We rent crop-spraying equipment to farms and contractors, and customers now ask for a machine that sprays steep and wet fields without driving on them. We need a battery-powered spraying drone with six rotors, supplied ready to fly, for users who treat hired equipment roughly.

1. It carries 22 L of spray liquid, taken as 22 kg.
2. Fully laden, it hovers for 0.13 h on one charge.
3. It flies at 44.4 V on the packs that we own and charge: 22.2 V, 22 Ah, 25C, hard case 200 x 90 x 65 mm, 2.6 kg each.
4. It sprays at least 3 L/min at 3.5 bar through the flat-fan tips we stock, ISO 10625 size 01 (0.39 L/min at 3 bar), and empties its tank in one flight.
5. Ready to fly, it stays within a 3.0 m circle. Packed and standing on its own feet, it fits 1,300 x 1,200 mm of van floor under a shelf at 820 mm.
6. Two people lift it: no more than 27 kg with packs and no liquid.
7. Full, it takes a level landing at twice its weight without bending.
8. Whatever sticks out takes a 30 N knock or pull by hand.
9. It works in spray mist, and is rinsed daily with a garden hose.
10. One customer packs, unpacks, refills and changes packs without tools. Nothing heavy may drop on fingers.
11. Our depot replaces an arm, a motor or a leg with hand tools.
12. We need 200 a year, at a middle price: reliability matters more than the last saving, but this is no premium machine.

The maker is a small airframe machining and assembly shop. It can pay for a few small moulds but not for large production tools, and its fitters work with hand tools.

## Design

**What the rotors must lift**

Estimated mass is 24.4 kg with packs, so 46.4 kg at take-off. Each rotor carries 46.4 x 9.81 / 6 = 76 N in hover. I expect 2,700 rpm there and allow 4,500 rpm at peak. Thrust rises with speed squared, by 2.78, to 211 N per rotor. That peak sizes arms, folds and clamps; the landing sizes legs and lower plate.

Two packs in series give 44.4 V and 977 Wh. Laden hover is estimated at 5,500 W, and 0.13 h of it takes 715 Wh, 73 % of the charge.

**Span, van floor and flight time pull against each other**

| Choice | Taken | Rejected, and why |
|---|---|---|
| Propeller | 875 mm, rotors 925 mm from the centre, 50 mm between tips | 760 mm: power rises to 5,500 x 875 / 760 = 6,330 W, and 0.13 h takes 84 % of the charge, which eats into the fifth that I keep in reserve. 1,000 mm: 3,100 mm over the tips |
| Fold | Down, level pin under the tube | Sideways: thrust works across the hinge, so pin and latch share its 104 N m in flight. Up: thrust opens the joint, and a latch 66 mm from the pin bears 1.6 kN |
| Pack position | Under the frame, above the tank, loaded from the tail | Behind the tank: the empty machine's centre of mass moves about 58 mm aft, against 18 mm here. On top: every change means working on the electronics' cover |
| Pack count | Two | Four: 29.6 kg without liquid |

The tank hangs between the legs, so the liquid stays near the centre. Filler and packs are at opposite ends.

**A fold that thrust closes**

The pin is 35 mm below the tube's axis. Peak thrust gives 211 x 0.495 = 104 N m, which presses the joint's faces together. Even if that pressure centres on the tube's axis, the pin carries 104 / 0.035 = 3.0 kN. Bending in its 6 mm shank is then about 510 MPa, hence toughened 420 stainless.

The latch holds only the resting arm: about 2 kg at 495 mm is 10 N m, or 150 N at the latch. A 30 N pull by hand at the tip of a blade that points outward, 932 mm from the joint, raises that to 38 N m, or 580 N.

An unlatched arm would slam. Polyurethane washers beside the hinge tongue are set to 7 N m by the pin's lock nut. Gravity's work, 10 sin θ, equals friction's, 7 θ, at about 80°, so the arm has little speed left near its 90° stop.

**Arms and frame**

The arms are 40 x 37 mm carbon tube. At the 10 mm drain hole, 186 mm from the centre, 156 N m gives about 120 MPa on the net section, before the peak at the hole's edge.

Six milled clamps sit between two plates 50 mm apart. The lower plate also takes the legs. A landing at twice full weight puts 228 N on each leg, 226 mm outside the sockets' inner screws. Two legs give 103 N m over the 148 mm of plate that their sockets span, 125 mm net of holes: 308 MPa at 4 mm. At 2.5 mm it would be 790 MPa, beyond 7075-T6. The upper plate has no such load and is 2.5 mm of 6061.

The legs are 22 x 1.5 mm tube of 7075, leaning 21°. Bending at the socket's mouth is 228 x 198 / 464 = 97 MPa.

**Direct drive**

| Rotor torque | Needed | Available |
|---|---|---|
| Hover | 2.7 N m | 3.5 N m continuous |
| Peak | 7.5 N m | 8 N m |

At 110 rpm/V, 4,500 rpm needs 41 V of the 44.4 V, so no reducer is needed; whether sagging packs still reach that speed is to be tested. Their sag and the windings' loss at full current must be worked out first: if they take more than the 3.4 V left, the motor needs more rpm/V. The peak torque's 7 % margin rests on an estimate, so that torque is to be measured too. The motor draws 92 A at peak; its controller is rated 80 A, and 120 A for 10 s. Thrust passes down a 12 mm shaft into the lower 6001 bearing. The upper outer ring slides on a wave spring, so the spacer's length can't load the balls.

The blades pivot on the hub and fold along the arm. Their tips end 92 mm short of the joint.

**Eight tips**

A size 01 tip gives 0.42 L/min at 3.5 bar, so 3 L/min needs eight: 3.4 L/min, which empties 22 L in 6.5 min. They hang in pairs under the front and rear arms, 105 mm each side of a stem. The pump gives 5 L/min at 3.5 bar and has a bypass.

**Pieces and processes at 200 a year**

| Pieces | Material | Process and what it asks |
|---|---|---|
| Lower plate; upper plate, mount lids | 7075; 6061 | Laser-cut, flat |
| Battery tray, pump bracket, avionics deck | 5052 | Laser-cut; tray and bracket bent, 2 mm inside radius |
| Root clamps, fold halves, mounts, leg sockets, tank clamps | 6061 | Milled; open slots, few set-ups |
| Latch, propeller hub | 7075 | Milled |
| Posts, motor base and bell | 6061 | Turned; base and bell finished on the mill |
| Fold pin, motor shaft | Stainless 420 | Turned, toughened, ground |
| Legs, skids; stems | 7075; 6061 tube | Sawn, drilled in a jig |
| Canopy, belly shell | ASA | Vacuum-formed; 6° draft, routed openings |
| Tank | HDPE, 3 mm | Rotationally moulded; round edges |
| Skid tees, spray yokes | PA6-GF30 | Injection-moulded, 800 each a year; draft, even walls |
| Root seals, canopy cups | EPDM | Pressed in small moulds |

The tank's mould takes no metal inserts. Each of its 26 M5 threads comes in a blind HDPE boss, spin-welded into the wall, so no screw hole reaches the liquid. Fourteen of them stand empty.

**Bought parts**

Carbon tubes, blades, windings and magnets, controllers, bearings, pump, flow meter, nozzles, hose fittings, plugs, flight controller, antenna and fasteners are bought.

**Leads, hoses and mist**

Two 12 AWG leads and a signal lead run inside each arm. The power leads pass 25.5 mm from the fold pin, so folding draws 25.5 x π/2 = 40 mm; the arm stores 55 mm. A stiff sleeve guides them through the joint. The 8 mm hoses run outside, up the legs and under four arms.

The canopy laps 6.4 mm over the belly shell onto foam. Grommets close the holes in the lower plate, and rubber seals close round the arms. The speed controllers are potted.

**Assembly and depot work**

1. Leg sockets, battery posts, clamps and board go on the lower plate.
2. Arms are built on the bench and slid in; mounts and motors follow.
3. Upper plate, belly shell, tray, legs and tank are fitted.
4. Spray gear, avionics, canopy, propellers and packs come last.

To change an arm, the depot lifts the canopy, unplugs the leads, frees the hose where there is one, loosens two pinch screws and removes a locating screw. The upper plate stays on. A motor comes off with four screws from below, and its plug parts as it lifts. For a leg, the depot props up the machine, cuts the ties on that side's legs, removes their two socket bolts, loosens their two tank clamps, draws the skid down with both legs and undoes one tee bolt.

**Check against the brief**

1. 22 L: about 24 L to the brim by estimate; to be tested.
2. 0.13 h laden hover: 715 of 977 Wh; to be tested.
3. Your packs at 44.4 V: met, with two, once our plugs are on their leads and your chargers', which you have yet to agree.
4. Spray rate: 3.4 L/min at the tips, which empties the tank in 6.5 of the flight's 7.8 min; to be tested with hose losses.
5. Size: met. 2,725 mm over the tips, of 3,000; packed about 1,150 x 1,050 mm, of 1,300 x 1,200, and 735 mm high, of 820.
6. 27 kg: 24.4 kg estimated. The pieces may add up to 1.8 kg more, and 26.2 kg is too near the limit to count as shown; to be weighed. If it's over, the milled mounts and clamps must lose metal.
7. Landing: 308 MPa in the plate, before the peaks at its holes, and 97 MPa in the legs; 7075-T6 yields at about 500 MPa. To be drop-tested.
8. 30 N by hand: 126 MPa in the antenna's mast, the slenderest piece, whose 316 stainless yields at about 205 MPa; to be tested throughout.
9. Mist and rinsing: to be tested.
10. No tools: met, as latches, straps, pack plugs and filler cap all work by hand. Fingers: not met yet, as an arm that is let go still sinks, braked by its washers. Larger ones must hold 15 N m even when wet, half as much again as the heaviest arm's moment of about 10 N m, so that it stays put, which is to be tested; spreading it then takes at least (15 + 10) / 0.495 = 50 N at the motor.
11. Depot repair with hand tools: met, by the steps above.
12. 200 a year at a middle price: four small moulds, two vacuum-forming tools and the tank's rotational mould. Tools and price: not costed, which must be done before release.

**Weak spots that stay open**

- The motors are open. Only bearing lips and varnish keep water out. A rinsing test must show before release that they last; failing that, they need potted windings and stainless bearings.
- The friction washers wear, and the depot must reset their nuts. Springs that bear on the washers themselves must keep the pressure up meanwhile. They need a wider slot in the fork, which bends the pin more, so its 510 MPa must be worked out anew, together with the washers' size and the springs' force.
- The packs are in series with no second supply, so losing either ends the flight. A joint 42.6 V can hide one pack at 22.2 V and the other at 20.4 V, so a thin lead runs from the main fuse between them to the power module, which reads each pack's voltage. The flight controller lands the machine once either pack stays at 20.4 V, 3.4 V a cell, for 5 s; whether that leaves time to land is to be tested. It also keeps the machine inside a boundary that the user has set and cleared of people, and doesn't start without one, since a sudden loss still drops it. Whether you take that risk is still to be asked; if not, it needs a parachute within the 27 kg.
- Full thrust draws about 514 A through a slow 400 A fuse, so it is for short bursts only. The flight controller gets no current reading, so it times them by its own commands: after 2 s above 1.3 times the laden hover's thrust, it holds the rotors' mean to that for 30 s. There the motors give their continuous 3.5 N m, and the packs about 185 A, within the fuse's 400 A and the pack plugs' 300 A. The speed controllers bear their peak for 10 s, and 2 s of it warms the arms' leads by about 7 °C. Whether fuse, leads and plugs bear repeated bursts is to be tested.
- The edge of the arm's drain hole needs a load test.

The model that follows doesn't have the larger washers and their springs yet. They hold up its release, since they keep an arm from falling on someone. So do the tests of the landing voltage, of full thrust, of rinsing and of the drain hole, since each keeps the whole machine from falling.

design.py (build123d, millimetres) builds the pieces and their assembly, and ends with product, the parts list, where each made piece names the folder of its shop programs. Its other words: bodies: what moves as one, the first standing still; joins: how the copies of a body hold; joints: a tree, each at 0 in the pose drawn; stops: copies that meet at the end of a range; springs: their two ends; cables: drawn only; order: each copy with the way it comes from, and how far; show: about six seconds of the product at work; carries: the load of its use; yearly: how many are made in a year; spec: the ratings, loads, sizes and flows of such a product; drives: what moves each axis; tools: tool points with their payload; balances: it walks, flies, swims or balances. Part 1 of 4:

FILE: design.py
"""Six-rotor 22 L crop-spraying drone. The filler is the front (-Y); the side arms lie along X."""

import functools
import math

from build123d import *


# ---- Layout
ARMS = 6
ARM_Z = 610  # the arms' axes above the floor
FOLD_R = 430
MOTOR_R = 925
TUBE_D, TUBE_BORE = 40, 37
ROTOR_ANGLE = (94, 150, 32, 92, 141, 20)
SPRAYING = (1, 2, 4, 5)  # the rear and front arms; their yokes stand across the line of flight
PITCH = {3: 0.5, 4: 0.7, 5: 0.8, 6: 1.0, 10: 1.5}
CLEAR = {3: 3.4, 4: 4.5, 5: 5.5}
DRILL_POINT, CORE_DRAFT = 140, 0.6
LEAD_IN = 0.5

# ---- Centre frame
PLATE_R, PLATE_T, FRAME_GAP = 150, 2.5, 50
LOWER_T = 4  # the lower plate takes the legs' moment in a hard landing
FRAME_Z, LOWER_Z = FRAME_GAP / 2 + PLATE_T, FRAME_GAP / 2 + LOWER_T
HATCH_R = 78
CLAMP_R, CLAMP_L, CLAMP_W, CLAMP_LIP = 98, 46, 45, 2
CLAMP_BORE = 40.05
CLAMP_LUG_Y, CLAMP_LUG_H, SLIT = 32.5, 18, 1.5
CLAMP_HOLES = [(x, y) for x in (7, 39) for y in (-16, 16)]
CLAMP_PINCH = [(12, 27.5), (34, 27.5)]
PINCH_ACCESS_D = 8
CLAMP_KEY_X = CLAMP_L / 2
CLAMP_TAP = 7
POST_D, POST_R, POST_TAP = 7, 92, 8
GROMMET_HOLE, GROMMET_LIP = 16, 1.2
MAIN_WAYS, STATUS_AT, PUMP_WAY = [(-15, -77), (15, -77)], (-28, -128), (0, 128)  # each is shut by a grommet that grips what passes
SENSE_WAY, SENSE_HOLE, SENSE_D = (0, -77), 6, 2  # the lead from the packs' midpoint passes between the main leads
PLATE_VENT_R, PLATE_VENT_D = 122, 24

# ---- Shells
BODY_R, SHELL_T, TRIM, LAP = 168, 2.1, 0.3, 7  # the canopy's skirt laps over the belly, and gives the fingers a ledge
CANOPY_DRAFT, CROWN_Z, DOME_R, SHELL_EDGE = 6, 57, 650, 5
CHANNEL_Z, CHANNEL_R, CHANNEL_W, CHANNEL_SLOPE, CHANNEL_FLARE, CHANNEL_MOUTH, CHANNEL_RIM = 50, 600, 112, 48, 3, 130, 12
BALL_D, BALL_Z, BALL_NECK, BALL_HEX = 7, 9, 4, 2.5  # the canopy snaps onto four ball studs
CUP_D, CUP_FLANGE, CUP_FLANGE_T, CUP_Z, CUP_THROAT = 11.5, 20, 2, 3, 5.4
BELLY_R, BELLY_STAND, BELLY_DRAFT = 162, 16, 6
BELLY_Z = LOWER_Z + BELLY_STAND + SHELL_T
LEG_WINDOW, LEG_WINDOW_R, BELLY_WAY, BELLY_POST_HOLE, BELLY_STATUS_HOLE = (88, 142, 18, 77), 18, 16, 12, 14
LAP_FOAM, RIM_FOAM = (5, 6), (9.5, 9.5)  # thickness and width of the strips that shut the bay at the skirt and at the lower plate
SEAL_D, SEAL_T, SEAL_NECK, SEAL_NECK_L, SEAL_BORE = 56, 9, 48, 14, 38
SEAL_LIP, SEAL_FLARE, SEAL_GROOVE, SEAL_GROOVE_Z, SEAL_HUB_L = 1, 0.5, 2.5, 4, 4  # the neck is a hollow lip, which gives way in the shells' notches

# ---- Fold
SLEEVE_D, SLEEVE_L, SLEEVE_BORE, SLEEVE_FLOOR, SLEEVE_WAY = 46, 58, 40.1, 6, 36
HEAD_D, HEAD_IN, HEAD_OUT, LUG_W, LUG_BLEND, TONGUE_BLEND = 48, 14, 16, 26, 6.5, 3.2
FORK_W, FORK_PLAY, FORK_ROOT, WAY_CHAMFER = 12.2, 0.2, 24.5, 1.5
FRICTION_D, FRICTION_T, FRICTION_SQUEEZE = 16, 1.5, 0.2  # a washer each side of the tongue, set by the pin's lock nut to 7 N m together: they brake a falling arm and keep a folded one
TONGUE_W = FORK_W - FORK_PLAY
HINGE_W = TONGUE_W + 2 * (FRICTION_T - FRICTION_SQUEEZE)
FOLD_PIN_Z, FOLD_PIN_D, FOLD_PIN_PLAY = -35, 6, 0.04
LUG_BOTTOM, LUG_TOP, EAR = -48, 42, 8
HEEL = -FOLD_PIN_Z - FORK_ROOT
FOLD_ANGLE = 90
CROSS_X, CROSS_FLAT = 47, 22
CATCH_X, LATCH_X, LATCH_Z, DOWEL_D, DOWEL_L, DOWEL_HOLE = -7, 8, 31, 4, 26, 3.98
LATCH_ANGLE, LATCH_BORE, LATCH_PLAY = 20, 4.1, 0.25
SPRING_X, SPRING_D, SPRING_WIRE, SPRING_SEAT_D = 23, 6, 0.7, 7
SPRING_FOOT, SPRING_HEAD, SPRING_FREE = 22, 41, 25
PIN_HEAD_D, PIN_HEAD_T, PIN_L = 10, 2, 34
PIN_GRIP, PIN_M, PIN_RELIEF_D, PIN_RELIEF_L = 25, 5, 3.8, 1.6  # the shank ends inside the far ear, so that the nut draws the ears together
PIN_SLOT_W, PIN_SLOT_DEPTH = 1.2, 1  # a screwdriver holds the pin while its nut is set
DRAIN_R, DRAIN_D = 186, 10
TIE_R = (318, 670)

# ---- Motor mount; the origin is on the tube's axis, under the shaft
BOX_IN, BOX_OUT, BOX_W, BOX_Z0, BOX_Z1, BOX_WALL, BOX_FLOOR = -82, 42, 60, 21, 41, 3, 23.5
SADDLE_IN, SADDLE_W, SPLIT, BOSS_R = -45, 47, 0.5, 5
MOUNT_HOLES = [(x, y) for x in (-38, 34) for y in (-25, 25)]
MOUNT_TAP = 10
MOTOR_HOLES = [(x, y) for x in (-19, 19) for y in (-25, 25)]
LID_HOLES = [(-76, -24), (-76, 24)]
LID_T, LID_TAP = 2, 6
WINDOW_W, WINDOW_Y = 9, 21.5
TUBE_KEY_X, TUBE_KEY_L, TUBE_KEY_HOLE = -30, 6, 4.1  # a dowel in the cradle stands the motor upright and keeps it on the tube
WAY_ENDS, WAY_W, WAY_R = (12, 30), 26, 4.5  # the leads' way up from the tube
LAMP_SPIGOT, LAMP_FLANGE, LAMP_SCREW_Z, LAMP_TAP = 8, 3, -23.25, 7
CAP_EAR, KEEL_W, KEEL_Z, CAP_SPOT_D = 8, 18, -26.5, 8
STEM_X, HOLDER_HOLE = -22, 17.5
ESC_SIZE, ESC_X = (78, 36, 16), -37
PHASE_X, PHASE_PITCH, PHASE_SLOT = 31, 7, 8  # the motor plugs itself in as it is set on the lid

# ---- Motor
MOTOR_Z = BOX_Z1 + LID_T
MOTOR_D = 104
BASE_D, BASE_T, BASE_STEP_D, BASE_BOSS_D, BASE_H, BASE_WAY = 76, 6, 42, 35.96, 31, 24
BEARING_ID, BEARING_OD, BEARING_W = 12, 28, 8  # ISO 15, 6001
BEARING_SEAT, SLIDING_SEAT, JOURNAL_D = 27.98, 28.01, 11.99  # N7, H7 and g5: only the lower outer ring is pressed, and the shaft's screw clamps the inner rings
WAVE_D, WAVE_BORE, WAVE_T, WAVE_GAP, WAVE_PRESS = 27.5, 23.5, 0.4, 1.5, 0.2  # the spring under the sliding ring, 60 N
BEARING_Z = (6, BASE_H - BEARING_W)
SPACER_D, SPACER_BORE, SPACER_L = 16.5, 12.1, BEARING_Z[1] - BEARING_Z[0] - BEARING_W
STATOR_D, STATOR_BORE, STATOR_Z, STATOR_H, STATOR_SLOTS = 96, 36, 10, 16, 36
RING_Z, RING_TOP, RING_BORE, MAGNET_BORE, MAGNETS = 10, 31, 100.6, 97, 42
BELL_SPIGOT, BELL_SPIGOT_D, BELL_ROOF, BELL_RIM, BELL_H = 4.5, RING_BORE + 0.08, 3, 5, 8  # from the ring's top; the press holds from -20 to 100 C
BELL_RECESS_D, BELL_FLAT_D, BELL_HUB_D = 95, 44, 16.5
BELL_VENTS, BELL_VENT_H, BELL_VENT_D, BELL_VENT_DEPTH = 12, 2, 25, 6.5
SHAFT_PRESS, SHAFT_HEAD_D, SHAFT_HEAD_T, SHAFT_TAP, SHAFT_PULL = 0.03, 16, 3, 10, 0.5  # the shaft ends short of the lower ring, so that its screw clamps
SHAFT_L = RING_TOP + BELL_H - BEARING_Z[0] - SHAFT_PULL
RETAINER_D, RETAINER_T = 17, 2

# ---- Propeller; heights from the bell's top
HUB_Z = MOTOR_Z + RING_TOP + BELL_H
PIVOT_X, HUB_W, HUB_T, HUB_DISC, HUB_PILOT = 34, 28, 5, 40, 16.05
HUB_HOLES = [(x, y) for x in (-7, 7) for y in (-13, 13)]
WALL_IN, WALL_OUT, WALL_W = 13, 19.5, 26
PIVOT_D, PIVOT_PLAY, PIVOT_TAP, WASHER_T, ROOT_T = 10, 0.25, 11, 2, 10
PIVOT_SPRING_T, PIVOT_SPRING_GAP = 0.5, 0.7  # a wave washer under each blade sets its friction
ROOT_Z = HUB_T + PIVOT_SPRING_GAP + WASHER_T
STRAP_Z = ROOT_Z + ROOT_T + WASHER_T
STRAP_W, STRAP_WAIST, STRAP_T, RIB_W, RIB_T, STRAP_SINK_D, STRAP_FLOOR = 30, 20, 3.5, 15, 2.5, 10.5, 4.5
STRAP_SEAT_D, STRAP_SEAT, WALL_GAP = 9.8, 2.5, 0.2  # the posts' tops stand in the strap
WALL_TOP, PIVOT_TOP = STRAP_Z - WALL_GAP, STRAP_Z + STRAP_SEAT  # the bolts draw the strap hard onto the posts
BLADE_ANGLE = 90
BLADE_ROOT, BLADE_STEP = 13, 30
BLADE_RIBS, BLADE_RIB_H, BLADE_RIB_FROM = 9, 0.3, 0.16  # fine ribs along the back, from that share of the chord
# A row at each step from the root: leading edge, trailing edge, height of the leading edge, pitch, thickness
BLADE_ROWS = [(13.5, -13.5, 0, 0, 6.5), (20, -18, 3, 12, 8), (28, -33, 6, 18, 8), (32, -46, 7.5, 18.5, 7.5), (33, -48, 8, 17, 7), (33, -44, 8, 15, 6.5), (32.5, -40, 8, 13, 6),
              (32, -36, 8, 11.5, 5.5), (31, -32, 8, 10, 5), (30, -28, 8.5, 9, 4.5), (29, -24, 9, 8.5, 4), (28, -19, 9, 8, 3.5), (26.5, -15, 9.5, 7.5, 3), (25, -10, 10, 7, 2.5)]

# ---- Landing gear; a leg's Z runs up its axis from the lower plate
LEG_X, LEG_Y, LEG_LEAN, LEG_D, LEG_WALL = 108, 54, 21, 22, 1.5
SKID_D, SKID_WALL, SKID_L, FOAM_D, FOAM_BORE, FOAM_L, FOAM_Y = 18, 2, 450, 34, 17, 100, 120
LEG_L = round((ARM_Z - LOWER_Z - FOAM_D / 2) / math.cos(math.radians(LEG_LEAN)), 1)
SOCKET_SIZE, SOCKET_BLOCK, SOCKET_D, SOCKET_L, SOCKET_FLOOR, SOCKET_BOLT = (34, 40), 16, 29, 52, 14, 40
SOCKET_BORE, SOCKET_FLAT, SOCKET_SLIT_D, SOCKET_SLIT_AT = 22.2, 14, 40, (-29, -33)  # slit on the inboard side, so that the bolt pinches the leg
SOCKET_HOLES = [(x, y) for x in (-10, 10) for y in (-14.5, 14.5)]
TEE_D, TEE_L, TEE_NECK_D, TEE_H, TEE_FLOOR, TEE_BOLT_Z, TEE_BOLT_Y, TEE_PLAY = 25, 52, 28, 52, 12, 36, 19, 0.2
TEE_PAD_D, TEE_PAD = 10, 14.3
LEG_TUBE_L = LEG_L - SOCKET_FLOOR - TEE_FLOOR
TANK_CLAMP_Z, TANK_CLAMP_H, TANK_CLAMP_D, TANK_CLAMP_BORE, TANK_CLAMP_EAR, TANK_CLAMP_PINCH = -260, 16, 28, 22.05, (23, 12), 18
TANK_PAD_X, TANK_PAD_T, TANK_PAD_W, TANK_PAD_HOLE = -19, 5, 54, 21
LEG_TIE_Z = -150

# ---- Tank
TANK_WALL, TANK_EDGE, TANK_TOP, TANK_BELT, TANK_BOTTOM = 3, 14, 438, 316, 220
TANK_ENDS, TANK_TOP_Y, TANK_CORNER, TANK_FLOOR = (-212, 240), 165, 62, (85, 115)
WELL_W, WELL_DEPTH, WELL_FRONT, WELL_SLOPE = 130, 20, -118, 35
NECK_AT, NECK_TILT, NECK_D, NECK_H, NECK_BORE, NECK_PITCH = (0, -244, 429), 20, 90, 30, 72, 4
NECK_THREAD, NECK_ROOT, NECK_LIP = 21, 2, 1.5
NOSE_R, NOSE_DRAFT, NOSE_CHIN, CHIN_SLOPE = 66, 5, (-300, 372), 32
INSERT_D, INSERT_FLANGE, INSERT_L, INSERT_THREAD = 9, 1.5, 10, 10  # blind and knurled; what is screwed on bears on the metal
TANK_BOSS_D, TANK_BOSS_L, TANK_BOSS_FLANGE = 13, 13, (18, 1)  # the roto mould takes no inserts: each comes in a blind HDPE boss that is fused into the wall
SHOULDER_INSERTS, WELL_INSERTS, BROW_INSERT = [(118, -75), (118, -40), (118, 40), (70, -145)], [(50, -86), (50, -11)], (100, 400)  # empty, in pairs; the last is x and height
SUMP_Y, SUMP_D, SUMP_DEPTH, OUTLET_D, OUTLET_L, OUTLET_BORE, OUTLET_PITCH = -65, 76, 18, 50, 16, 36, 3  # its neck lies parallel to the filler's
OUTLET_CAP_D, OUTLET_CAP_H, OUTLET_CAP_T, OUTLET_TURN = 58, 14, 3, 30
FILL_CAP_D, FILL_CAP_H, FILL_CAP_T, FILL_CAP_RIBS, GASKET_T, GASKET_GRIP, GASKET_SQUEEZE = 98, 24, 3, 18, 2, 0.6, 0.4
VENT_D, VENT_GRIP, VENT_X = 6, 0.6, 24

# ---- Spray gear
HOLDER_D, HOLDER_T, HOLDER_NECK, HOLDER_H, HOLDER_FLOOR, HOLDER_BORE, HOLDER_SET_Z = 44, 3, 27, 22, 2, 18.2, 14
STEM_D, STEM_WALL = 18, 2.5
STEM_KEY_D, STEM_KEY_ANGLE, STEM_SET_L, STEM_SET_OUT = 4.2, 30, 20, 13.7  # the set screw goes through one of two holes, for a left or a right arm, and bears on the far wall
YOKE_Z, YOKE_SPAN, YOKE_DROOP, YOKE_R, YOKE_WALL, YOKE_DRAFT = -138, 105, 12, 9, 2.5, 1.5
YOKE_SOCKET_D, YOKE_SOCKET_H, YOKE_FLOOR, YOKE_BOLT_Z, YOKE_BORE, YOKE_FLAT = 24, 32, 6, 22, 18.2, 11.5
EYE_D, EYE_RISE, EYE_HOLE, YOKE_SPOT_D = 21, 13, 10.3, 7
EYE_Z = round(EYE_RISE - YOKE_SPAN * math.tan(math.radians(YOKE_DROOP)), 1)
STEM_L = KEEL_Z - HOLDER_FLOOR - YOKE_Z - YOKE_FLOOR
NOZZLE_L, NOZZLE_STUD, VALVE_Z, HOSE_D, SUCTION_D = 52, 8, -36, 8, 12
O_RING_D, O_RING_CORD, O_RING_GAP = 6, 2, 1.6  # between the nozzle's stud and the floor of its elbow
PUMP_Y, PUMP_DROP, PUMP_D = 60, 30, 52
BRACKET_T, BRACKET_L, BRACKET_WEB, BRACKET_W, BRACKET_H, BRACKET_BEND = 2, 70, 84, 128, 20, 2
BRACKET_HOLES = [(x, y) for x in (-55, 55) for y in (-22, 22)]
PUMP_HOLES = [(x, y) for x in (-24, 24) for y in (-20, 20)]

# ---- Supply and avionics
PACK, PACK_Y, PACK_GAP = (90, 200, 65), 85, 2  # the packs slide in from the tail, close under the frame
PACK_POST_D, PACK_POST_L, PACK_POST_TAP = 10, 90, 10
PACK_POSTS = [(x, y) for x in (-100, 100) for y in (-27, 95)]
TRAY_T, TRAY_W, TRAY_BEND, TRAY_FRONT, TRAY_RELIEF = 2, 222, 2, -37, 3
TRAY_SIDE_H, TRAY_STOP_W, TRAY_STOP_H, TRAY_PANEL_W, TRAY_PANEL_H = 13, 172, 20, 168, 36
BUFFER_T, BUFFER_H = 3, 14
TRAY_STOP_Y, TRAY_REAR = PACK_Y - PACK[1] / 2 - BUFFER_T, PACK_Y + PACK[1] / 2 + 7
PACK_X = (PACK[0] + PACK_GAP) / 2
PACK_SOCKET, PACK_SOCKET_Z, PACK_SOCKET_SCREW, POLE_PITCH = (42, 36, 20), -20, 28, 20
FUSE, FUSE_Y, FUSE_SCREW, FUSE_SINK = (96, 40, 28), 120, 15, 6.72
BELT_Y, BELT_Z, BELT_W, BELT_T = 168, 22, 25, 1.2  # one strap over the packs, behind the belly; one round their ends
BOARD_R, BOARD_T, BOARD_HOLE, BOARD_POST_L, BOARD_PIN_R = 58, 3, 3.2, 14, 46
BOARD_Z = BOARD_POST_L - FRAME_GAP / 2
BOARD_HOLES = [(x, y) for x in (-50, 50) for y in (-29, 29)]
ARM_PIN_PITCH, ARM_PIN_HOLE, XT30_PITCH, XT30_HOLE = 10.9, 3.8, 5, 1.8
TERMINAL_M, TERMINAL_HOLE, TERMINAL_LAND = 10, 15, 24
LUG_AT = [(x, -10) for x, y in MAIN_WAYS]
OUTLET_AT = [(-8, 50), (8, 50)]
DECK_STAND, DECK_T, DECK_SIZE = 25, 1.5, (112, 130)
DECK_Z = BOARD_Z + BOARD_T + DECK_STAND
TAPE_T = 1
CONTROLLER, POWER_MODULE, RECEIVER = (73, 48, 23), (54, 34, 14), (52, 34, 13)
MODULE_Y, PORT_DEPTH, PORT_GRIP, PORT_Z, PORT_Y, CAN_Z = 45, 4, 0.02, 8, (-15, -9, -3, 3, 9, 15), 18

# ---- Antenna
MAST_R, MAST_D, MAST_L, MAST_BORE, MAST_SEAT = 203, 6, 88, 6.1, 12  # steel, so that it rings above the blades' 150 Hz
MAST_FLAT, MAST_SET = 0.5, 6  # a set screw on a flat at each end keeps the compass pointing ahead
FOOT_D, FOOT_W, FOOT_TOP, FOOT_EAR, FOOT_PINCH, FOOT_EARS, FOOT_BOSS = 46, 10, 36, -33, -28.5, 10, 15
PUCK_D, PUCK_H, PUCK_HUB = 62, 16, 9

UP, DOWN = (0, 0, 1), (0, 0, -1)


def sin(degrees):
    return math.sin(math.radians(degrees))


def cos(degrees):
    return math.cos(math.radians(degrees))


def tan(degrees):
    return math.tan(math.radians(degrees))


def polar(r, angle, across=0):
    """A point r out along that angle, and so far to its left."""
    return r * cos(angle) - across * sin(angle), r * sin(angle) + across * cos(angle)


def facing(origin, z, x=None):
    """The place at origin whose Z points that way."""
    return Location(Plane(origin=origin, x_dir=x, z_dir=z))


def outline(points, plane=Plane.XY):
    """A closed outline; a third number rounds that corner."""
    with BuildSketch(plane) as sketch:
        Polygon(*[p[:2] for p in points], align=None)
        for p in points:
            if len(p) > 2:
                fillet(sketch.vertices().sort_by_distance((*p[:2], 0))[0], p[2])
    return sketch.sketch


def turn(points, place=Location(), mode=Mode.ADD):
    """Revolves a half section (radius, z) about the Z of a place."""
    revolve(place * outline(points, Plane.XZ), Axis(place), mode=mode)


def prism(points, plane, length, both=False, mode=Mode.ADD):
    """Extrudes an outline along its plane's normal."""
    extrude(outline(points, plane), length, dir=plane.z_dir, both=both, mode=mode)


def pin(d, length, origin=(0, 0, 0), along=UP, mode=Mode.ADD):
    with Locations(facing(origin, along)):
        Cylinder(d / 2, length, align=(Align.CENTER, Align.CENTER, Align.MIN), mode=mode)


def hole(d, depth, origin=(0, 0, 0), along=DOWN):
    pin(d, depth, origin, along, Mode.SUBTRACT)


def block(x, y, z, mode=Mode.ADD):
    """A box between two values on each axis."""
    with Locations((min(x), min(y), min(z))):
        Box(abs(x[1] - x[0]), abs(y[1] - y[0]), abs(z[1] - z[0]), align=Align.MIN, mode=mode)


def core_depth(m, depth):
    """How deep the tap drill goes under a blind thread."""
    return depth + 2 * PITCH[m]


def tapped(m, depth, origin=(0, 0, 0), along=DOWN):
    """A blind thread, with its tap drill and the drill's point."""
    core, deep = (m - PITCH[m]) / 2, core_depth(m, depth)
    turn([(0, 0), (m / 2, 0), (m / 2, depth), (core, depth), (core, deep), (0, deep + core / tan(DRILL_POINT / 2))], facing(origin, along), Mode.SUBTRACT)


def seat(d, depth, origin, along, lead=LEAD_IN):
    """A bore with a lead-in at its mouth."""
    turn([(0, 0), (d / 2 + lead, 0), (d / 2, lead), (d / 2, depth), (0, depth)], facing(origin, along), Mode.SUBTRACT)


def cored(d, length, origin=(0, 0, 0), along=UP):
    """A moulded bore: d at its floor, and wider by the draft toward its mouth."""
    turn([(0, 0), (d / 2, 0), (d / 2 + length * tan(CORE_DRAFT), length), (0, length)], facing(origin, along), Mode.SUBTRACT)


def blend(sketch, radius, near):
    """Rounds the corners of a sketch that lie nearest to these points."""
    fillet([sketch.vertices().sort_by_distance((*p, 0))[0] for p in near], radius)


def mirrored(points):
    """The points, and their images in both axes."""
    return [(i * x, j * y) for x, y in points for i in (-1, 1) for j in (-1, 1)]


ARM_ANGLES = [k * 360 / ARMS for k in range(ARMS)]
BETWEEN = [a + 180 / ARMS for a in ARM_ANGLES]
CLAMP_SCREWS = [polar(CLAMP_R + x, a, y) for a in ARM_ANGLES for x, y in CLAMP_HOLES]
PINCH_SCREWS = [polar(CLAMP_R + x, a, y) for a in ARM_ANGLES for x, y in CLAMP_PINCH]
KEY_SCREWS = [polar(CLAMP_R + CLAMP_KEY_X, a) for a in ARM_ANGLES]
BELLY_SCREWS = mirrored([polar(CLAMP_R + CLAMP_HOLES[0][0], ARM_ANGLES[1], CLAMP_HOLES[0][1])])
BELLY_POSTS = [(x, -y) for x, y in PACK_POSTS if y > LEG_Y]  # the front posts pass through the legs' windows
BELLY_WAYS, BELLY_STATUS, BELLY_SENSE = [[(x, -y) for x, y in points] for points in (MAIN_WAYS, [STATUS_AT], [SENSE_WAY])]
POSTS = [polar(POST_R, a) for a in BETWEEN]
STUD_ANGLES = [a for a in BETWEEN if a % 90]
LEG_TOPS = [(i * LEG_X, j * LEG_Y) for i in (1, -1) for j in (-1, 1)]
SOCKET_SCREWS = [(x + u, y + v) for x, y in LEG_TOPS for u, v in SOCKET_HOLES]
GROMMETS = [*MAIN_WAYS, STATUS_AT, PUMP_WAY]
PACK_SOCKET_SCREWS = [i * PACK_X + j * PACK_SOCKET_SCREW for i in (-1, 1) for j in (-1, 1)]
FUSE_SCREWS = [(x, FUSE_Y) for x in (-FUSE_SCREW, FUSE_SCREW)]
LEGS = [facing((x, y, ARM_Z - LOWER_Z), (-math.copysign(sin(LEG_LEAN), x), 0, cos(LEG_LEAN)), (math.copysign(cos(LEG_LEAN), x), 0, sin(LEG_LEAN))) for x, y in LEG_TOPS]
NECK = facing(NECK_AT, (0, -sin(NECK_TILT), cos(NECK_TILT)), (1, 0, 0))
TANK_SIDE_INSERTS = [leg * facing((TANK_PAD_X - INSERT_FLANGE, y, TANK_CLAMP_Z), (1, 0, 0)) for leg in LEGS for y in (-TANK_PAD_HOLE, TANK_PAD_HOLE)]
SUMP = facing((0, SUMP_Y, TANK_BOTTOM), -Plane(NECK).z_dir, (1, 0, 0))
BROW = (0, TANK_BELT - TANK_TOP, -TANK_ENDS[0] - TANK_TOP_Y)  # the normal of the slope beside the nose
SPARE_INSERTS = [place for side in (-1, 1) for place in (
    *[Pos(side * x, y, TANK_TOP) for x, y in SHOULDER_INSERTS], *[Pos(side * x, y, TANK_TOP - WELL_DEPTH) for x, y in WELL_INSERTS],
    facing((side * BROW_INSERT[0], TANK_ENDS[0] + (TANK_BELT - BROW_INSERT[1]) * BROW[2] / BROW[1], BROW_INSERT[1]), BROW))]
TANK_INSERTS = [*TANK_SIDE_INSERTS, *[facing((x, PUMP_Y + y, TANK_BOTTOM), DOWN) for x, y in BRACKET_HOLES], *SPARE_INSERTS]
TANK_HOLES = [((place * Pos(0, 0, end)).position, -Plane(place).z_dir, d) for place, end, d in (
    (NECK, NECK_H, NECK_BORE), (SUMP, SUMP_DEPTH + OUTLET_L, OUTLET_BORE), *[(place, 0, TANK_BOSS_D) for place in TANK_INSERTS])]


# ---------------------------------------------------------------- Centre frame

def make_lower_plate():
    with BuildPart() as plate:
        with BuildSketch() as sketch:
            RegularPolygon(PLATE_R, 12, major_radius=False, rotation=15)
            fillet(sketch.vertices(), 8)
            for points, d in ((CLAMP_SCREWS + SOCKET_SCREWS + PACK_POSTS, CLEAR[4]), (POSTS + BOARD_HOLES, CLEAR[3]), (GROMMETS, GROMMET_HOLE), ([SENSE_WAY], SENSE_HOLE)):
                with Locations(*points):
                    Circle(d / 2, mode=Mode.SUBTRACT)
        extrude(amount=LOWER_T)
    return plate.part


def make_upper_plate():
    with BuildPart() as plate:
        with BuildSketch() as sketch:
            RegularPolygon(PLATE_R, 12, major_radius=False, rotation=15)
            RegularPolygon(HATCH_R, ARMS, major_radius=False, mode=Mode.SUBTRACT)
            fillet(sketch.vertices(), 8)
            for points, d in ((CLAMP_SCREWS + KEY_SCREWS, CLEAR[4]), (POSTS, CLEAR[3]), (PINCH_SCREWS, PINCH_ACCESS_D), ([polar(PLATE_VENT_R, a) for a in BETWEEN], PLATE_VENT_D)):
                with Locations(*points):
                    Circle(d / 2, mode=Mode.SUBTRACT)
        extrude(amount=PLATE_T)
    return plate.part


def make_root_clamp():
    top = FRAME_GAP / 2
    with BuildPart() as clamp:
        block((0, CLAMP_L), (-CLAMP_W / 2, CLAMP_W / 2), (-top, top))
        block((0, CLAMP_L), (0, CLAMP_LUG_Y), (-CLAMP_LUG_H / 2, CLAMP_LUG_H / 2))
        seat(CLAMP_BORE, CLAMP_L - CLAMP_LIP, (CLAMP_L, 0, 0), (-1, 0, 0))
        hole(SLEEVE_WAY, CLAMP_L, along=(1, 0, 0))
        block((0, CLAMP_L), (0, CLAMP_LUG_Y), (-SLIT / 2, SLIT / 2), Mode.SUBTRACT)
        for x, y in CLAMP_HOLES:
            tapped(4, CLAMP_TAP, (x, y, top), DOWN)
            tapped(4, CLAMP_TAP, (x, y, -top), UP)
        for x, y in CLAMP_PINCH:
            hole(CLEAR[4], top, (x, y, 0), UP)
            hole(4, top, (x, y, 0), DOWN)
        hole(4, top, (CLAMP_KEY_X, 0, 0), UP)  # this screw's tip keys the tube
    return clamp.part


def post(d, length, m, depth):
    """A round spacer with a thread in each end."""
    r, c = d / 2, LEAD_IN
    with BuildPart() as spacer:
        turn([(0, 0), (r - c, 0), (r, c), (r, length - c), (r - c, length), (0, length)])
        if length < 2 * core_depth(m, depth):
            hole(m, length, along=UP)
        else:
            tapped(m, depth, along=UP)
            tapped(m, depth, (0, 0, length))
    return spacer.part


def make_frame_post():
    return post(POST_D, FRAME_GAP, 3, POST_TAP)


def make_board_post():
    return post(POST_D, BOARD_POST_L, 3, POST_TAP)


def make_battery_post():
    return post(PACK_POST_D, PACK_POST_L, 4, PACK_POST_TAP)


def tray_floor():
    """The flat of the tray between its bends, with an ear for each front post."""
    edge = TRAY_T + TRAY_BEND
    with BuildSketch() as floor:
        add(outline([(edge - TRAY_W / 2, TRAY_FRONT), (TRAY_W / 2 - edge, TRAY_FRONT), (TRAY_W / 2 - edge, TRAY_REAR - edge), (edge - TRAY_W / 2, TRAY_REAR - edge)]))
        with Locations((0, TRAY_STOP_Y + TRAY_BEND)):
            Rectangle(TRAY_STOP_W + 2 * TRAY_RELIEF, TRAY_W, align=(Align.CENTER, Align.MAX), mode=Mode.SUBTRACT)
        blend(floor, 5, [(side * TRAY_STOP_W / 2, TRAY_FRONT) for side in (-1, 1)])
        for points, m in ((PACK_POSTS, 4), (FUSE_SCREWS, 3)):
            with Locations(*points):
                Circle(CLEAR[m] / 2, mode=Mode.SUBTRACT)
        with Locations(*[(side * 2 * PACK_X, BELT_Y) for side in (-1, 1)]):
            SlotOverall(BELT_W + 5, 4, rotation=90, mode=Mode.SUBTRACT)
        for side in (-1, 1):
            with Locations((side * (PACK_X + 8), 76)), GridLocations(0, 22, 1, 7):
                SlotOverall(66, 12, rotation=side * 25, mode=Mode.SUBTRACT)
    return floor.sketch


def tray_panel_holes():
    """The openings for the packs' sockets, across the tray and down from its underside."""
    with BuildSketch() as holes:
        with Locations(*[(side * PACK_X, PACK_SOCKET_Z) for side in (-1, 1)]):
            RectangleRounded(PACK_SOCKET[0] + 1, PACK_SOCKET[2] + 1, 3)
        with Locations(*[(x, PACK_SOCKET_Z) for x in PACK_SOCKET_SCREWS]):
            Circle(CLEAR[4] / 2)
    return holes.sketch


def make_battery_tray():
    """Its sides and the packs' stop are bent up, the panel for the sockets down."""
    t, r, edge = TRAY_T, TRAY_BEND, TRAY_T + TRAY_BEND

    def flange(start, out, height):
        near, far = (t, 0) if height > 0 else (0, t)
        return [(start - out, far), (start + out * edge, far, edge), (start + out * edge, far + height), (start + out * r, far + height), (start + out * r, near, r), (start - out, near)]
    with BuildPart() as tray:
        extrude(tray_floor(), t, dir=UP)
        for side in (-1, 1):
            prism(flange(side * (TRAY_W / 2 - edge), side, TRAY_SIDE_H), Plane.XZ.offset(edge - TRAY_REAR), TRAY_REAR - edge - TRAY_FRONT)
        prism(flange(TRAY_STOP_Y + r, -1, TRAY_STOP_H), Plane.YZ, TRAY_STOP_W / 2, both=True)
        prism(flange(TRAY_REAR - edge, 1, -TRAY_PANEL_H), Plane.YZ, TRAY_PANEL_W / 2, both=True)
        extrude(Plane.XZ.offset(-TRAY_REAR) * tray_panel_holes(), t, dir=(0, -1, 0), mode=Mode.SUBTRACT)
        for x, y in FUSE_SCREWS:
            turn([(0, t), (FUSE_SINK / 2, t), (0, t - FUSE_SINK / 2)], Pos(x, y, 0), Mode.SUBTRACT)
    return tray.part


def make_pack_buffer():
    with BuildPart() as buffer:
        with BuildSketch():
            RectangleRounded(TRAY_STOP_W - 2, BUFFER_H, 3)
        extrude(amount=BUFFER_T)
    return buffer.part


def make_avionics_deck():
    with BuildPart() as deck:
        with BuildSketch() as sketch:
            Rectangle(*DECK_SIZE)
            chamfer(sketch.vertices(), 24)
            fillet(sketch.vertices(), 4)
            with Locations(*BOARD_HOLES):
                Circle(CLEAR[3] / 2, mode=Mode.SUBTRACT)
        extrude(amount=DECK_T)
    return deck.part


def make_distribution_board():
    with BuildPart() as board:
        with BuildSketch():
            RegularPolygon(BOARD_R, ARMS, major_radius=False, rotation=30)
            with Locations(*BOARD_HOLES):
                Circle(BOARD_HOLE / 2, mode=Mode.SUBTRACT)
            with PolarLocations(BOARD_PIN_R, ARMS), GridLocations(0, ARM_PIN_PITCH, 1, 2):
                Circle(ARM_PIN_HOLE / 2, mode=Mode.SUBTRACT)
            with Locations(*OUTLET_AT), GridLocations(XT30_PITCH, 0, 2, 1):
                Circle(XT30_HOLE / 2, mode=Mode.SUBTRACT)
            with Locations(*LUG_AT):
                Circle(TERMINAL_HOLE / 2, mode=Mode.SUBTRACT)
        extrude(amount=BOARD_T)
    return board.part


# ---------------------------------------------------------------- Shells

def roofed(inset, roof):
    """The canopy's twelve walls, cut off by a curved roof and rounded."""
    with BuildPart() as body:
        with BuildSketch(Plane.XY.offset(-LAP)):
            RegularPolygon(BODY_R - inset / cos(CANOPY_DRAFT), 12, major_radius=False, rotation=15)
        extrude(amount=LAP + CROWN_Z + 10, taper=CANOPY_DRAFT)
        add(roof, mode=Mode.INTERSECT)
        fillet([e for e in body.edges() if e.center().Z > 1], SHELL_EDGE - inset)
    return body.part


@functools.cache
def canopy_body(inset):
    """The canopy as a solid, so far under its skin: a domed twelve-sided body with a channel from nose to tail."""
    dome = facing((0, 0, CROWN_Z - DOME_R), (0, 1, 0), DOWN) * Sphere(DOME_R - inset, mode=Mode.PRIVATE)
    floor = facing((0, 0, CHANNEL_Z - CHANNEL_R), (1, 0, 0), DOWN) * Cylinder(CHANNEL_R - inset, 3 * BODY_R, mode=Mode.PRIVATE)
    rim = CHANNEL_W / 2 + CHANNEL_RIM * tan(CHANNEL_SLOPE)
    side = [(rim + y * tan(CHANNEL_FLARE) + out, y) for y, out in ((-CHANNEL_MOUTH - 90, 90), (-CHANNEL_MOUTH, 0), (CHANNEL_MOUTH, 0), (CHANNEL_MOUTH + 90, 90))]
    with BuildPart() as channel:
        with BuildSketch(Plane.XY.offset(CHANNEL_Z + CHANNEL_RIM - inset)):
            add(outline(side + [(-x, y) for x, y in reversed(side)]))
            if inset:
                offset(amount=inset * tan(45 - CHANNEL_SLOPE / 2), kind=Kind.INTERSECTION)
        extrude(amount=-CHANNEL_RIM - 30, taper=CHANNEL_SLOPE)
        add(roofed(inset, floor), mode=Mode.SUBTRACT)
    with BuildPart() as body:
        add(roofed(inset, dome))
        add(channel.part, mode=Mode.SUBTRACT)
    return body.part


def make_canopy():
    with BuildPart() as canopy:
        add(canopy_body(0))
        add(canopy_body(SHELL_T), mode=Mode.SUBTRACT)
        split(bisect_by=Plane.XY.offset(TRIM - LAP))
        for a in ARM_ANGLES:
            for z in (0, -LAP):
                hole(SEAL_NECK, BODY_R, (*polar(PLATE_R, a), z), (*polar(1, a), 0))
    return canopy.part


def canopy_ceiling(drop=0):
    """The room under the canopy's dome, seen from a ball stud."""
    with BuildPart() as room:
        with Locations(facing((-POST_R, 0, CROWN_Z - DOME_R - FRAME_Z), (0, 1, 0), DOWN)):
            Sphere(DOME_R - SHELL_T - drop)
    return room.part


def make_canopy_cup():
    """Its flange is bonded under the dome; the origin is on the upper plate."""
    top = FRAME_GAP / 2
    with BuildPart() as cup:
        turn([(0, CUP_Z), (CUP_FLANGE / 2 - LEAD_IN, CUP_Z), (CUP_FLANGE / 2, top), (0, top)])
        add(canopy_ceiling(CUP_FLANGE_T), mode=Mode.SUBTRACT)
        turn([(0, CUP_Z), (CUP_D / 2 - 0.3, CUP_Z), (CUP_D / 2, top), (0, top)])
        add(canopy_ceiling(), mode=Mode.INTERSECT)
        turn([(0, CUP_Z), (BALL_D / 2 + LEAD_IN, CUP_Z), (CUP_THROAT / 2, CUP_Z + 2), (CUP_THROAT / 2 - 0.3, top), (0, top)], mode=Mode.SUBTRACT)
        with Locations((0, 0, BALL_Z)):
            Sphere(BALL_D / 2, mode=Mode.SUBTRACT)
    return cup.part


@functools.cache
def belly_body(inset):
    """The belly as a solid, floor up."""
    with BuildPart() as body:
        with BuildSketch():
            RegularPolygon(BELLY_R - inset / cos(BELLY_DRAFT), 12, major_radius=False, rotation=15)
        extrude(amount=BELLY_Z - inset, taper=BELLY_DRAFT)
        fillet([e for e in body.edges() if e.center().Z > 1], SHELL_EDGE - inset)
    return body.part


def make_belly_shell():
    x0, x1, y0, y1 = LEG_WINDOW
    with BuildPart() as belly:
        add(belly_body(0))
        add(belly_body(SHELL_T), mode=Mode.SUBTRACT)
        split(bisect_by=Plane.XY.offset(TRIM))
        for a in ARM_ANGLES:
            hole(SEAL_NECK, BODY_R, (*polar(PLATE_R, a), 0), (*polar(1, a), 0))
        with BuildSketch():
            with Locations(*mirrored([((x0 + x1) / 2, (y0 + y1) / 2)])):
                RectangleRounded(x1 - x0, y1 - y0, LEG_WINDOW_R)
            for points, d in ((BELLY_SCREWS, CLEAR[5]), (BELLY_POSTS, BELLY_POST_HOLE), (BELLY_WAYS, BELLY_WAY), (BELLY_STATUS, BELLY_STATUS_HOLE), (BELLY_SENSE, SENSE_HOLE)):
                with Locations(*points):
                    Circle(d / 2)
        extrude(amount=BELLY_Z, mode=Mode.SUBTRACT)
    return belly.part


def belly_strip(inner, outer, z, width):
    """A band along the belly's wall, between two distances from its skin."""
    with BuildPart() as strip:
        for off, mode in ((outer, Mode.ADD), (inner, Mode.SUBTRACT)):
            with BuildSketch(Plane.XY.offset(z)):
                RegularPolygon(BELLY_R - z * tan(BELLY_DRAFT) + off / cos(BELLY_DRAFT), 12, major_radius=False, rotation=15)
            extrude(amount=width, taper=BELLY_DRAFT, mode=mode)
    return strip.part


def make_lap_foam():
    """It runs from one arm's seal to the next."""
    with BuildPart() as foam:
        add(belly_strip(0, LAP_FOAM[0], TRIM, LAP_FOAM[1]))
        prism([polar(PLATE_R / 2, 0, SEAL_NECK / 2), polar(2 * BODY_R, 0, SEAL_NECK / 2), polar(2 * BODY_R, ARM_ANGLES[1], -SEAL_NECK / 2), polar(PLATE_R / 2, ARM_ANGLES[1], -SEAL_NECK / 2)],
              Plane.XY, LAP, mode=Mode.INTERSECT)
    return foam.part


def make_rim_foam():
    return belly_strip(-SHELL_T - RIM_FOAM[0], -SHELL_T, FRAME_GAP / 2, RIM_FOAM[1])


def make_root_seal():
    lip = SEAL_NECK / 2 - SEAL_LIP
    hub = lip - SEAL_GROOVE
    with BuildPart() as seal:
        turn([(SEAL_BORE / 2, -SEAL_HUB_L), (hub, -SEAL_HUB_L), (hub, SEAL_GROOVE_Z, 1), (lip, SEAL_GROOVE_Z, 1), (lip, 0), (lip + SEAL_FLARE, -SEAL_NECK_L), (SEAL_NECK / 2 + SEAL_FLARE, -SEAL_NECK_L),
              (SEAL_NECK / 2, 0), (SEAL_D / 2, 0), (SEAL_D / 2, SEAL_T - 3, 3), (TUBE_D / 2 + 2, SEAL_T), (SEAL_BORE / 2, SEAL_T)])
    return seal.part


# ---------------------------------------------------------------- Fold; the origin is on the tube's axis, in the joint's face

def fold_head(lower_w, lower_blend):
    """The section of a fold half's head: a disc, with the latch's lug above and the hinge's below."""
    with BuildSketch(Plane.YZ) as head:
        Circle(HEAD_D / 2)
        Rectangle(LUG_W, LUG_TOP, align=(Align.CENTER, Align.MIN))
        Rectangle(lower_w, -LUG_BOTTOM, align=(Align.CENTER, Align.MAX))
        blend(head, LUG_BLEND, [(i * LUG_W / 2, HEAD_D / 2) for i in (-1, 1)])
        blend(head, lower_blend, [(i * lower_w / 2, -HEAD_D / 2) for i in (-1, 1)])
    return head.sketch


def flatted(d, flat, plane):
    """A round section with a flat for a cross bolt's head on one side, and for its nut on the other."""
    with BuildSketch(plane) as section:
        Circle(d / 2)
        Rectangle(*((2 * flat, d) if plane.x_dir.Y else (d, 2 * flat)), mode=Mode.INTERSECT)
    return section.sketch


def fold_sleeve(way):
    """Gives a half its sleeve, bored for the tube and drilled for the cross bolt."""
    extrude(flatted(SLEEVE_D, CROSS_FLAT, Plane.YZ), SLEEVE_L, dir=(way, 0, 0))
    seat(SLEEVE_BORE, SLEEVE_L - SLEEVE_FLOOR, (way * SLEEVE_L, 0, 0), (-way, 0, 0))
    seat(SLEEVE_WAY, SLEEVE_L, (0, 0, 0), (way, 0, 0), WAY_CHAMFER)
    hole(CLEAR[4], SLEEVE_D, (way * CROSS_X, SLEEVE_D / 2, 0), (0, -1, 0))


FORK_SIDE = [(-HEAD_IN, -28), (-6, LUG_BOTTOM), (3, LUG_BOTTOM), (EAR, LUG_BOTTOM + 4), (EAR, FOLD_PIN_Z + 3), (3, FOLD_PIN_Z + EAR), (0, FOLD_PIN_Z + EAR),
             (0, LUG_TOP), (-9, LUG_TOP), (-HEAD_IN, LUG_TOP - 6)]
TONGUE_SIDE = [(HEAD_OUT, -28), (4, LUG_BOTTOM), (-HEEL, LUG_BOTTOM), (-HEEL, FOLD_PIN_Z - 1), (-4, FOLD_PIN_Z + EAR), (0, FOLD_PIN_Z + EAR),
               (0, LUG_TOP), (11, LUG_TOP), (HEAD_OUT, LUG_TOP - 6)]


def make_fold_fork():
    """The inner half: it carries the fork of the hinge and the catch."""
    with BuildPart() as fork:
        extrude(fold_head(LUG_W, LUG_BLEND), HEAD_IN, both=True)
        prism(FORK_SIDE, Plane.XZ, HEAD_D, both=True, mode=Mode.INTERSECT)
        fold_sleeve(-1)
        for side, width in ((-1, HINGE_W), (1, FORK_W)):
            block((-HEAD_IN, HEAD_IN), (-width / 2, width / 2), (side * FORK_ROOT, side * SLEEVE_L), Mode.SUBTRACT)
        hole(FOLD_PIN_D, HEAD_D, (0, HEAD_D / 2, FOLD_PIN_Z), (0, -1, 0))
        hole(DOWEL_HOLE, HEAD_D, (CATCH_X, HEAD_D / 2, LATCH_Z), (0, -1, 0))
    return fork.part


def make_fold_tongue():
    """The outer half: it carries the tongue of the hinge, whose heel is the stop, and the latch."""
    with BuildPart() as tongue:
        extrude(fold_head(TONGUE_W, TONGUE_BLEND), HEAD_OUT, both=True)
        prism(TONGUE_SIDE, Plane.XZ, HEAD_D, both=True, mode=Mode.INTERSECT)
        fold_sleeve(1)
        block((0, HEAD_OUT), (-FORK_W / 2, FORK_W / 2), (FORK_ROOT, LUG_TOP), Mode.SUBTRACT)
        hole(FOLD_PIN_D, HEAD_D, (0, HEAD_D / 2, FOLD_PIN_Z), (0, -1, 0))
        hole(DOWEL_HOLE, HEAD_D, (LATCH_X, HEAD_D / 2, LATCH_Z), (0, -1, 0))
        hole(SPRING_SEAT_D, LUG_TOP, (SPRING_X, 0, SPRING_FOOT), UP)
    return tongue.part


def make_latch():
    """A rocker about the origin: hook and ramp on one side, thumb pad on the other, a stop each way underneath."""
    hook, floor = CATCH_X - LATCH_X - DOWEL_D / 2 - LATCH_PLAY, FORK_ROOT - LATCH_Z
    stop = (floor + 9 * sin(LATCH_ANGLE)) / cos(LATCH_ANGLE)
    with BuildPart() as latch:
        prism([(-7.5, floor + 0.2), (-1, floor + 0.2), (9, stop), (10, 7, 1.6), (27, 7, 1), (28, 14, 2), (12, 11.5, 8), (-16, 11.5, 5), (-25, 5, 1),
               (hook - 1.5, -3), (hook, -3), (hook, DOWEL_D / 2, 1.6), (-9, DOWEL_D / 2, 1.6)], Plane.XZ, (FORK_W - 2 * FORK_PLAY) / 2, both=True)
        hole(LATCH_BORE, FORK_W, (0, FORK_W / 2, 0), (0, -1, 0))
        hole(SPRING_SEAT_D, SPRING_HEAD - LATCH_Z, (SPRING_X - LATCH_X, 0, 0), UP)
    return latch.part


def make_fold_pin():
    r, head, neck, crest = (FOLD_PIN_D - FOLD_PIN_PLAY) / 2, PIN_HEAD_D / 2, PIN_RELIEF_D / 2, PIN_M / 2
    with BuildPart() as part:
        turn([(0, PIN_HEAD_T), (head - LEAD_IN, PIN_HEAD_T), (head, PIN_HEAD_T - LEAD_IN), (head, 0), (r, 0),
              (r, LEAD_IN - PIN_GRIP), (r - LEAD_IN, -PIN_GRIP), (neck, -PIN_GRIP), (neck, -PIN_GRIP - PIN_RELIEF_L), (crest, -PIN_GRIP - PIN_RELIEF_L),
              (crest, LEAD_IN - PIN_L), (crest - LEAD_IN, -PIN_L), (0, -PIN_L)])  # thread for ISO 7040 M5
        block((-head, head), (-PIN_SLOT_W / 2, PIN_SLOT_W / 2), (PIN_HEAD_T - PIN_SLOT_DEPTH, PIN_HEAD_T), Mode.SUBTRACT)
    return part.part


def tube(d, bore, length):
    with BuildPart() as part:
        with BuildSketch():
            Circle(d / 2)
            Circle(bore / 2, mode=Mode.SUBTRACT)
        extrude(amount=length)
    return part.part


def make_latch_spring():
    """The room that the coil takes as fitted."""
    return tube(SPRING_D, SPRING_D - 2 * SPRING_WIRE, SPRING_HEAD - SPRING_FOOT)


# ---------------------------------------------------------------- Motor mount

def box_plan(inset=0):
    return [(BOX_IN + inset, -BOX_W / 2 + inset, 6), (BOX_OUT - inset, -BOX_W / 2 + inset, 6), (BOX_OUT - inset, BOX_W / 2 - inset, 6), (BOX_IN + inset, BOX_W / 2 - inset, 6)]


def saddle_plan():
    """The clamp seen from above: an ear for each screw, and a window at each motor screw."""
    with BuildSketch() as plan:
        with Locations(((SADDLE_IN + BOX_OUT) / 2, 0)):
            Rectangle(BOX_OUT - SADDLE_IN, SADDLE_W)
        with Locations(*MOUNT_HOLES):
            Circle(BOSS_R)
        blend(plan, 3.5, [(x - math.copysign(BOSS_R, x), math.copysign(SADDLE_W / 2, y)) for x, y in MOUNT_HOLES])
        for x, y in MOUNT_HOLES:
            side, end = math.copysign(1, y), BOX_OUT if x > 0 else SADDLE_IN
            add(outline([(x, 0), (end, 0), (end, side * SADDLE_W / 2), (x + math.copysign(BOSS_R, x) * cos(50), y + side * BOSS_R * sin(50)), (x, y)]))
        with Locations(*[(x, math.copysign(WINDOW_Y + WINDOW_W / 2, y)) for x, y in MOTOR_HOLES]):
            SlotOverall(2 * WINDOW_W, WINDOW_W, rotation=90, mode=Mode.SUBTRACT)
    return plan.sketch


def lead_way():
    """The opening in the cradle, and in the tube under it."""
    with BuildSketch() as way:
        with Locations((sum(WAY_ENDS) / 2, 0)):
            RectangleRounded(WAY_ENDS[1] - WAY_ENDS[0], WAY_W, WAY_R)
    return way.sketch


def phase_slot(play=0):
    """The section of the motor's plug, across the arm."""
    with BuildSketch() as slot:
        with Locations((PHASE_X, 0)):
            SlotCenterToCenter(2 * PHASE_PITCH, PHASE_SLOT + play, rotation=90)
    return slot.sketch

def make_motor_mount():
    with BuildPart() as mount:
        prism(box_plan(), Plane.XY.offset(BOX_Z0), BOX_Z1 - BOX_Z0)
        extrude(Pos(0, 0, SPLIT) * saddle_plan(), BOX_Z0 - SPLIT, dir=UP)
        hole(TUBE_D, BOX_OUT - SADDLE_IN, (SADDLE_IN, 0, 0), (1, 0, 0))
        with BuildSketch(Plane.XY.offset(BOX_FLOOR)) as pocket:  # the controller's room
            add(outline([p[:2] for p in box_plan(BOX_WALL)]))
            with Locations(*MOTOR_HOLES):
                Circle(BOSS_R, mode=Mode.SUBTRACT)
            with Locations(*[(x - 1, y + math.copysign(1, y)) for x, y in LID_HOLES]):
                Circle(BOSS_R + 0.5, mode=Mode.SUBTRACT)
            fillet([v for v in pocket.vertices() if abs(v.Y) > BOX_W / 2 - BOX_WALL - 0.1 or v.X < BOX_IN + BOX_WALL + 0.1], 4.5)
        extrude(amount=BOX_Z1, mode=Mode.SUBTRACT)
        extrude(lead_way(), BOX_FLOOR, dir=UP, mode=Mode.SUBTRACT)
        hole(DOWEL_HOLE, BOX_FLOOR, (TUBE_KEY_X, 0, 0), UP)
        for x, y in MOUNT_HOLES:
            tapped(4, MOUNT_TAP, (x, y, SPLIT), UP)
        for x, y in MOTOR_HOLES:
            hole(CLEAR[4], BOX_Z1 - BOX_Z0, (x, y, BOX_Z1))
        for x, y in LID_HOLES:
            tapped(3, LID_TAP, (x, y, BOX_Z1))
    return mount.part


def cap_section():
    """The mount cap across the tube: a half ring with two flanges and a keel."""
    with BuildSketch(Plane.YZ) as section:
        Circle(SADDLE_W / 2)
        Rectangle(BOX_W + 4, 2 * CAP_EAR)
        y, z = polar(SADDLE_W / 2, math.degrees(math.atan2(KEEL_Z, KEEL_W / 2) + math.acos(SADDLE_W / 2 / math.hypot(KEEL_W / 2, KEEL_Z))))  # the keel's flanks are tangent to the ring
        add(outline([(-KEEL_W / 2, KEEL_Z), (KEEL_W / 2, KEEL_Z), (y, z), (-y, z)]))
        blend(section, 3.2, [(i * SADDLE_W / 2, -CAP_EAR) for i in (-1, 1)])
        with Locations((0, -SPLIT)):
            Rectangle(2 * BOX_W, BOX_W, align=(Align.CENTER, Align.MIN), mode=Mode.SUBTRACT)
    return section.sketch


def make_mount_cap():
    with BuildPart() as cap:
        extrude(Pos(SADDLE_IN, 0, 0) * cap_section(), BOX_OUT - SADDLE_IN, dir=(1, 0, 0))
        extrude(saddle_plan(), -KEEL_Z, dir=DOWN, mode=Mode.INTERSECT)
        hole(TUBE_D, BOX_OUT - SADDLE_IN, (SADDLE_IN, 0, 0), (1, 0, 0))
        for x, y in MOUNT_HOLES:
            hole(CLEAR[4], CAP_EAR, (x, y, 0))
            hole(CAP_SPOT_D, -KEEL_Z, (x, y, -CAP_EAR))
        for side in (-1, 1):
            hole(4, -KEEL_Z, (STEM_X + side * HOLDER_HOLE, 0, 0))
        tapped(3, LAMP_TAP, (BOX_OUT, 0, LAMP_SCREW_Z), (-1, 0, 0))
    return cap.part


def make_mount_lid():
    with BuildPart() as lid:
        with BuildSketch():
            add(outline(box_plan()))
            for points, d in ((MOTOR_HOLES, CLEAR[4]), (LID_HOLES, CLEAR[3])):
                with Locations(*points):
                    Circle(d / 2, mode=Mode.SUBTRACT)
            add(phase_slot(1), mode=Mode.SUBTRACT)
        extrude(amount=LID_T)
    return lid.part


# ---------------------------------------------------------------- Motor and hub

def make_motor_base():
    r, slide, c, lower, upper = BEARING_SEAT / 2, SLIDING_SEAT / 2, LEAD_IN, BEARING_Z[0] + BEARING_W, BEARING_Z[1] - WAVE_GAP
    with BuildPart() as base:
        turn([(r + c, 0), (BASE_D / 2 - c, 0), (BASE_D / 2, c), (BASE_D / 2, BASE_T), (BASE_STEP_D / 2, BASE_T), (BASE_STEP_D / 2, STATOR_Z), (BASE_BOSS_D / 2, STATOR_Z),
              (BASE_BOSS_D / 2, BASE_H - c), (BASE_BOSS_D / 2 - c, BASE_H), (slide + c, BASE_H), (slide, BASE_H - c), (slide, upper), (BASE_WAY / 2, upper), (BASE_WAY / 2, lower), (r, lower), (r, c)])
        for x, y in MOTOR_HOLES:
            hole(4, BASE_T, (x, y, 0), UP)
        extrude(phase_slot(), BASE_T, dir=UP, mode=Mode.SUBTRACT)
    return base.part


def make_motor_bell():
    r, c = MOTOR_D / 2, LEAD_IN
    with BuildPart() as bell:
        turn([(BEARING_ID / 2, 0), (BELL_HUB_D / 2, 0), (BELL_HUB_D / 2, BELL_ROOF), (BELL_RECESS_D / 2, BELL_ROOF), (BELL_RECESS_D / 2, -BELL_SPIGOT),
              (BELL_SPIGOT_D / 2 - c, -BELL_SPIGOT), (BELL_SPIGOT_D / 2, c - BELL_SPIGOT), (BELL_SPIGOT_D / 2, 0), (r, 0), (r, BELL_RIM - c), (r - c, BELL_RIM),
              (BELL_FLAT_D / 2, BELL_H), (BEARING_ID / 2 + c, BELL_H), (BEARING_ID / 2, BELL_H - c)])
        with Locations((0, 0, BELL_ROOF)), PolarLocations(r - BELL_VENT_DEPTH + BELL_VENT_D / 2, BELL_VENTS):
            Cylinder(BELL_VENT_D / 2, BELL_VENT_H, align=(Align.CENTER, Align.CENTER, Align.MAX), mode=Mode.SUBTRACT)
        for x, y in HUB_HOLES:
            hole(3, BELL_H, (x, y, BELL_H))
    return bell.part


def make_motor_shaft():
    r, c, fit = JOURNAL_D / 2, LEAD_IN, (BEARING_ID + SHAFT_PRESS) / 2
    with BuildPart() as shaft:
        turn([(0, SHAFT_HEAD_T), (SHAFT_HEAD_D / 2 - c, SHAFT_HEAD_T), (SHAFT_HEAD_D / 2, SHAFT_HEAD_T - c), (SHAFT_HEAD_D / 2, 0), (fit, 0),
              (fit, -BELL_H), (r, -BELL_H), (r, c - SHAFT_L), (r - c, -SHAFT_L), (0, -SHAFT_L)])
        tapped(5, SHAFT_TAP, (0, 0, -SHAFT_L), UP)
    return shaft.part


def make_bearing_spacer():
    """The shaft's screw clamps it between the inner rings; the upper outer ring slides, so that its length loads no balls."""
    return tube(SPACER_D, SPACER_BORE, SPACER_L)


def make_shaft_retainer():
    return tube(RETAINER_D, CLEAR[5], RETAINER_T)


def make_propeller_hub():
    with BuildPart() as hub:
        with BuildSketch() as plate:
            SlotCenterToCenter(2 * PIVOT_X, HUB_W)
            Circle(HUB_DISC / 2)
            blend(plate, 6, mirrored([(HUB_W / 2, HUB_W / 2)]))
        extrude(amount=HUB_T)
        with BuildSketch(Plane.XY.offset(HUB_T)):
            with GridLocations(WALL_IN + WALL_OUT, 0, 2, 1):
                Rectangle(WALL_OUT - WALL_IN, WALL_W)  # these stop the folded blades
        extrude(amount=WALL_TOP - HUB_T)
        with BuildSketch(Plane.XY.offset(HUB_T)):
            with GridLocations(2 * PIVOT_X, 0, 2, 1):
                Circle((PIVOT_D - PIVOT_PLAY) / 2)
        extrude(amount=PIVOT_TOP - HUB_T)
        seat(HUB_PILOT, HUB_T, (0, 0, 0), UP)
        for x, y in HUB_HOLES:
            hole(CLEAR[3], HUB_T, (x, y, HUB_T))
        for side in (-1, 1):
            tapped(5, PIVOT_TAP, (side * PIVOT_X, 0, PIVOT_TOP))
    return hub.part


def make_propeller_strap():
    with BuildPart() as strap:
        with BuildSketch() as plate:
            Rectangle(2 * PIVOT_X, STRAP_WAIST)
            with GridLocations(2 * PIVOT_X, 0, 2, 1):
                Circle(STRAP_W / 2)
            blend(plate, 8, mirrored([(WALL_OUT, STRAP_WAIST / 2)]))
        extrude(amount=STRAP_T)
        with BuildSketch():
            SlotCenterToCenter(2 * PIVOT_X, RIB_W)
        extrude(amount=STRAP_T + RIB_T)
        with Locations((0, 0, STRAP_T + RIB_T)), GridLocations(2 * PIVOT_X, 0, 2, 1):
            CounterBoreHole(CLEAR[5] / 2, STRAP_SINK_D / 2, STRAP_T + RIB_T - STRAP_FLOOR)
        for side in (-1, 1):
            hole(STRAP_SEAT_D, STRAP_SEAT, (side * PIVOT_X, 0, 0), UP)
    return strap.part
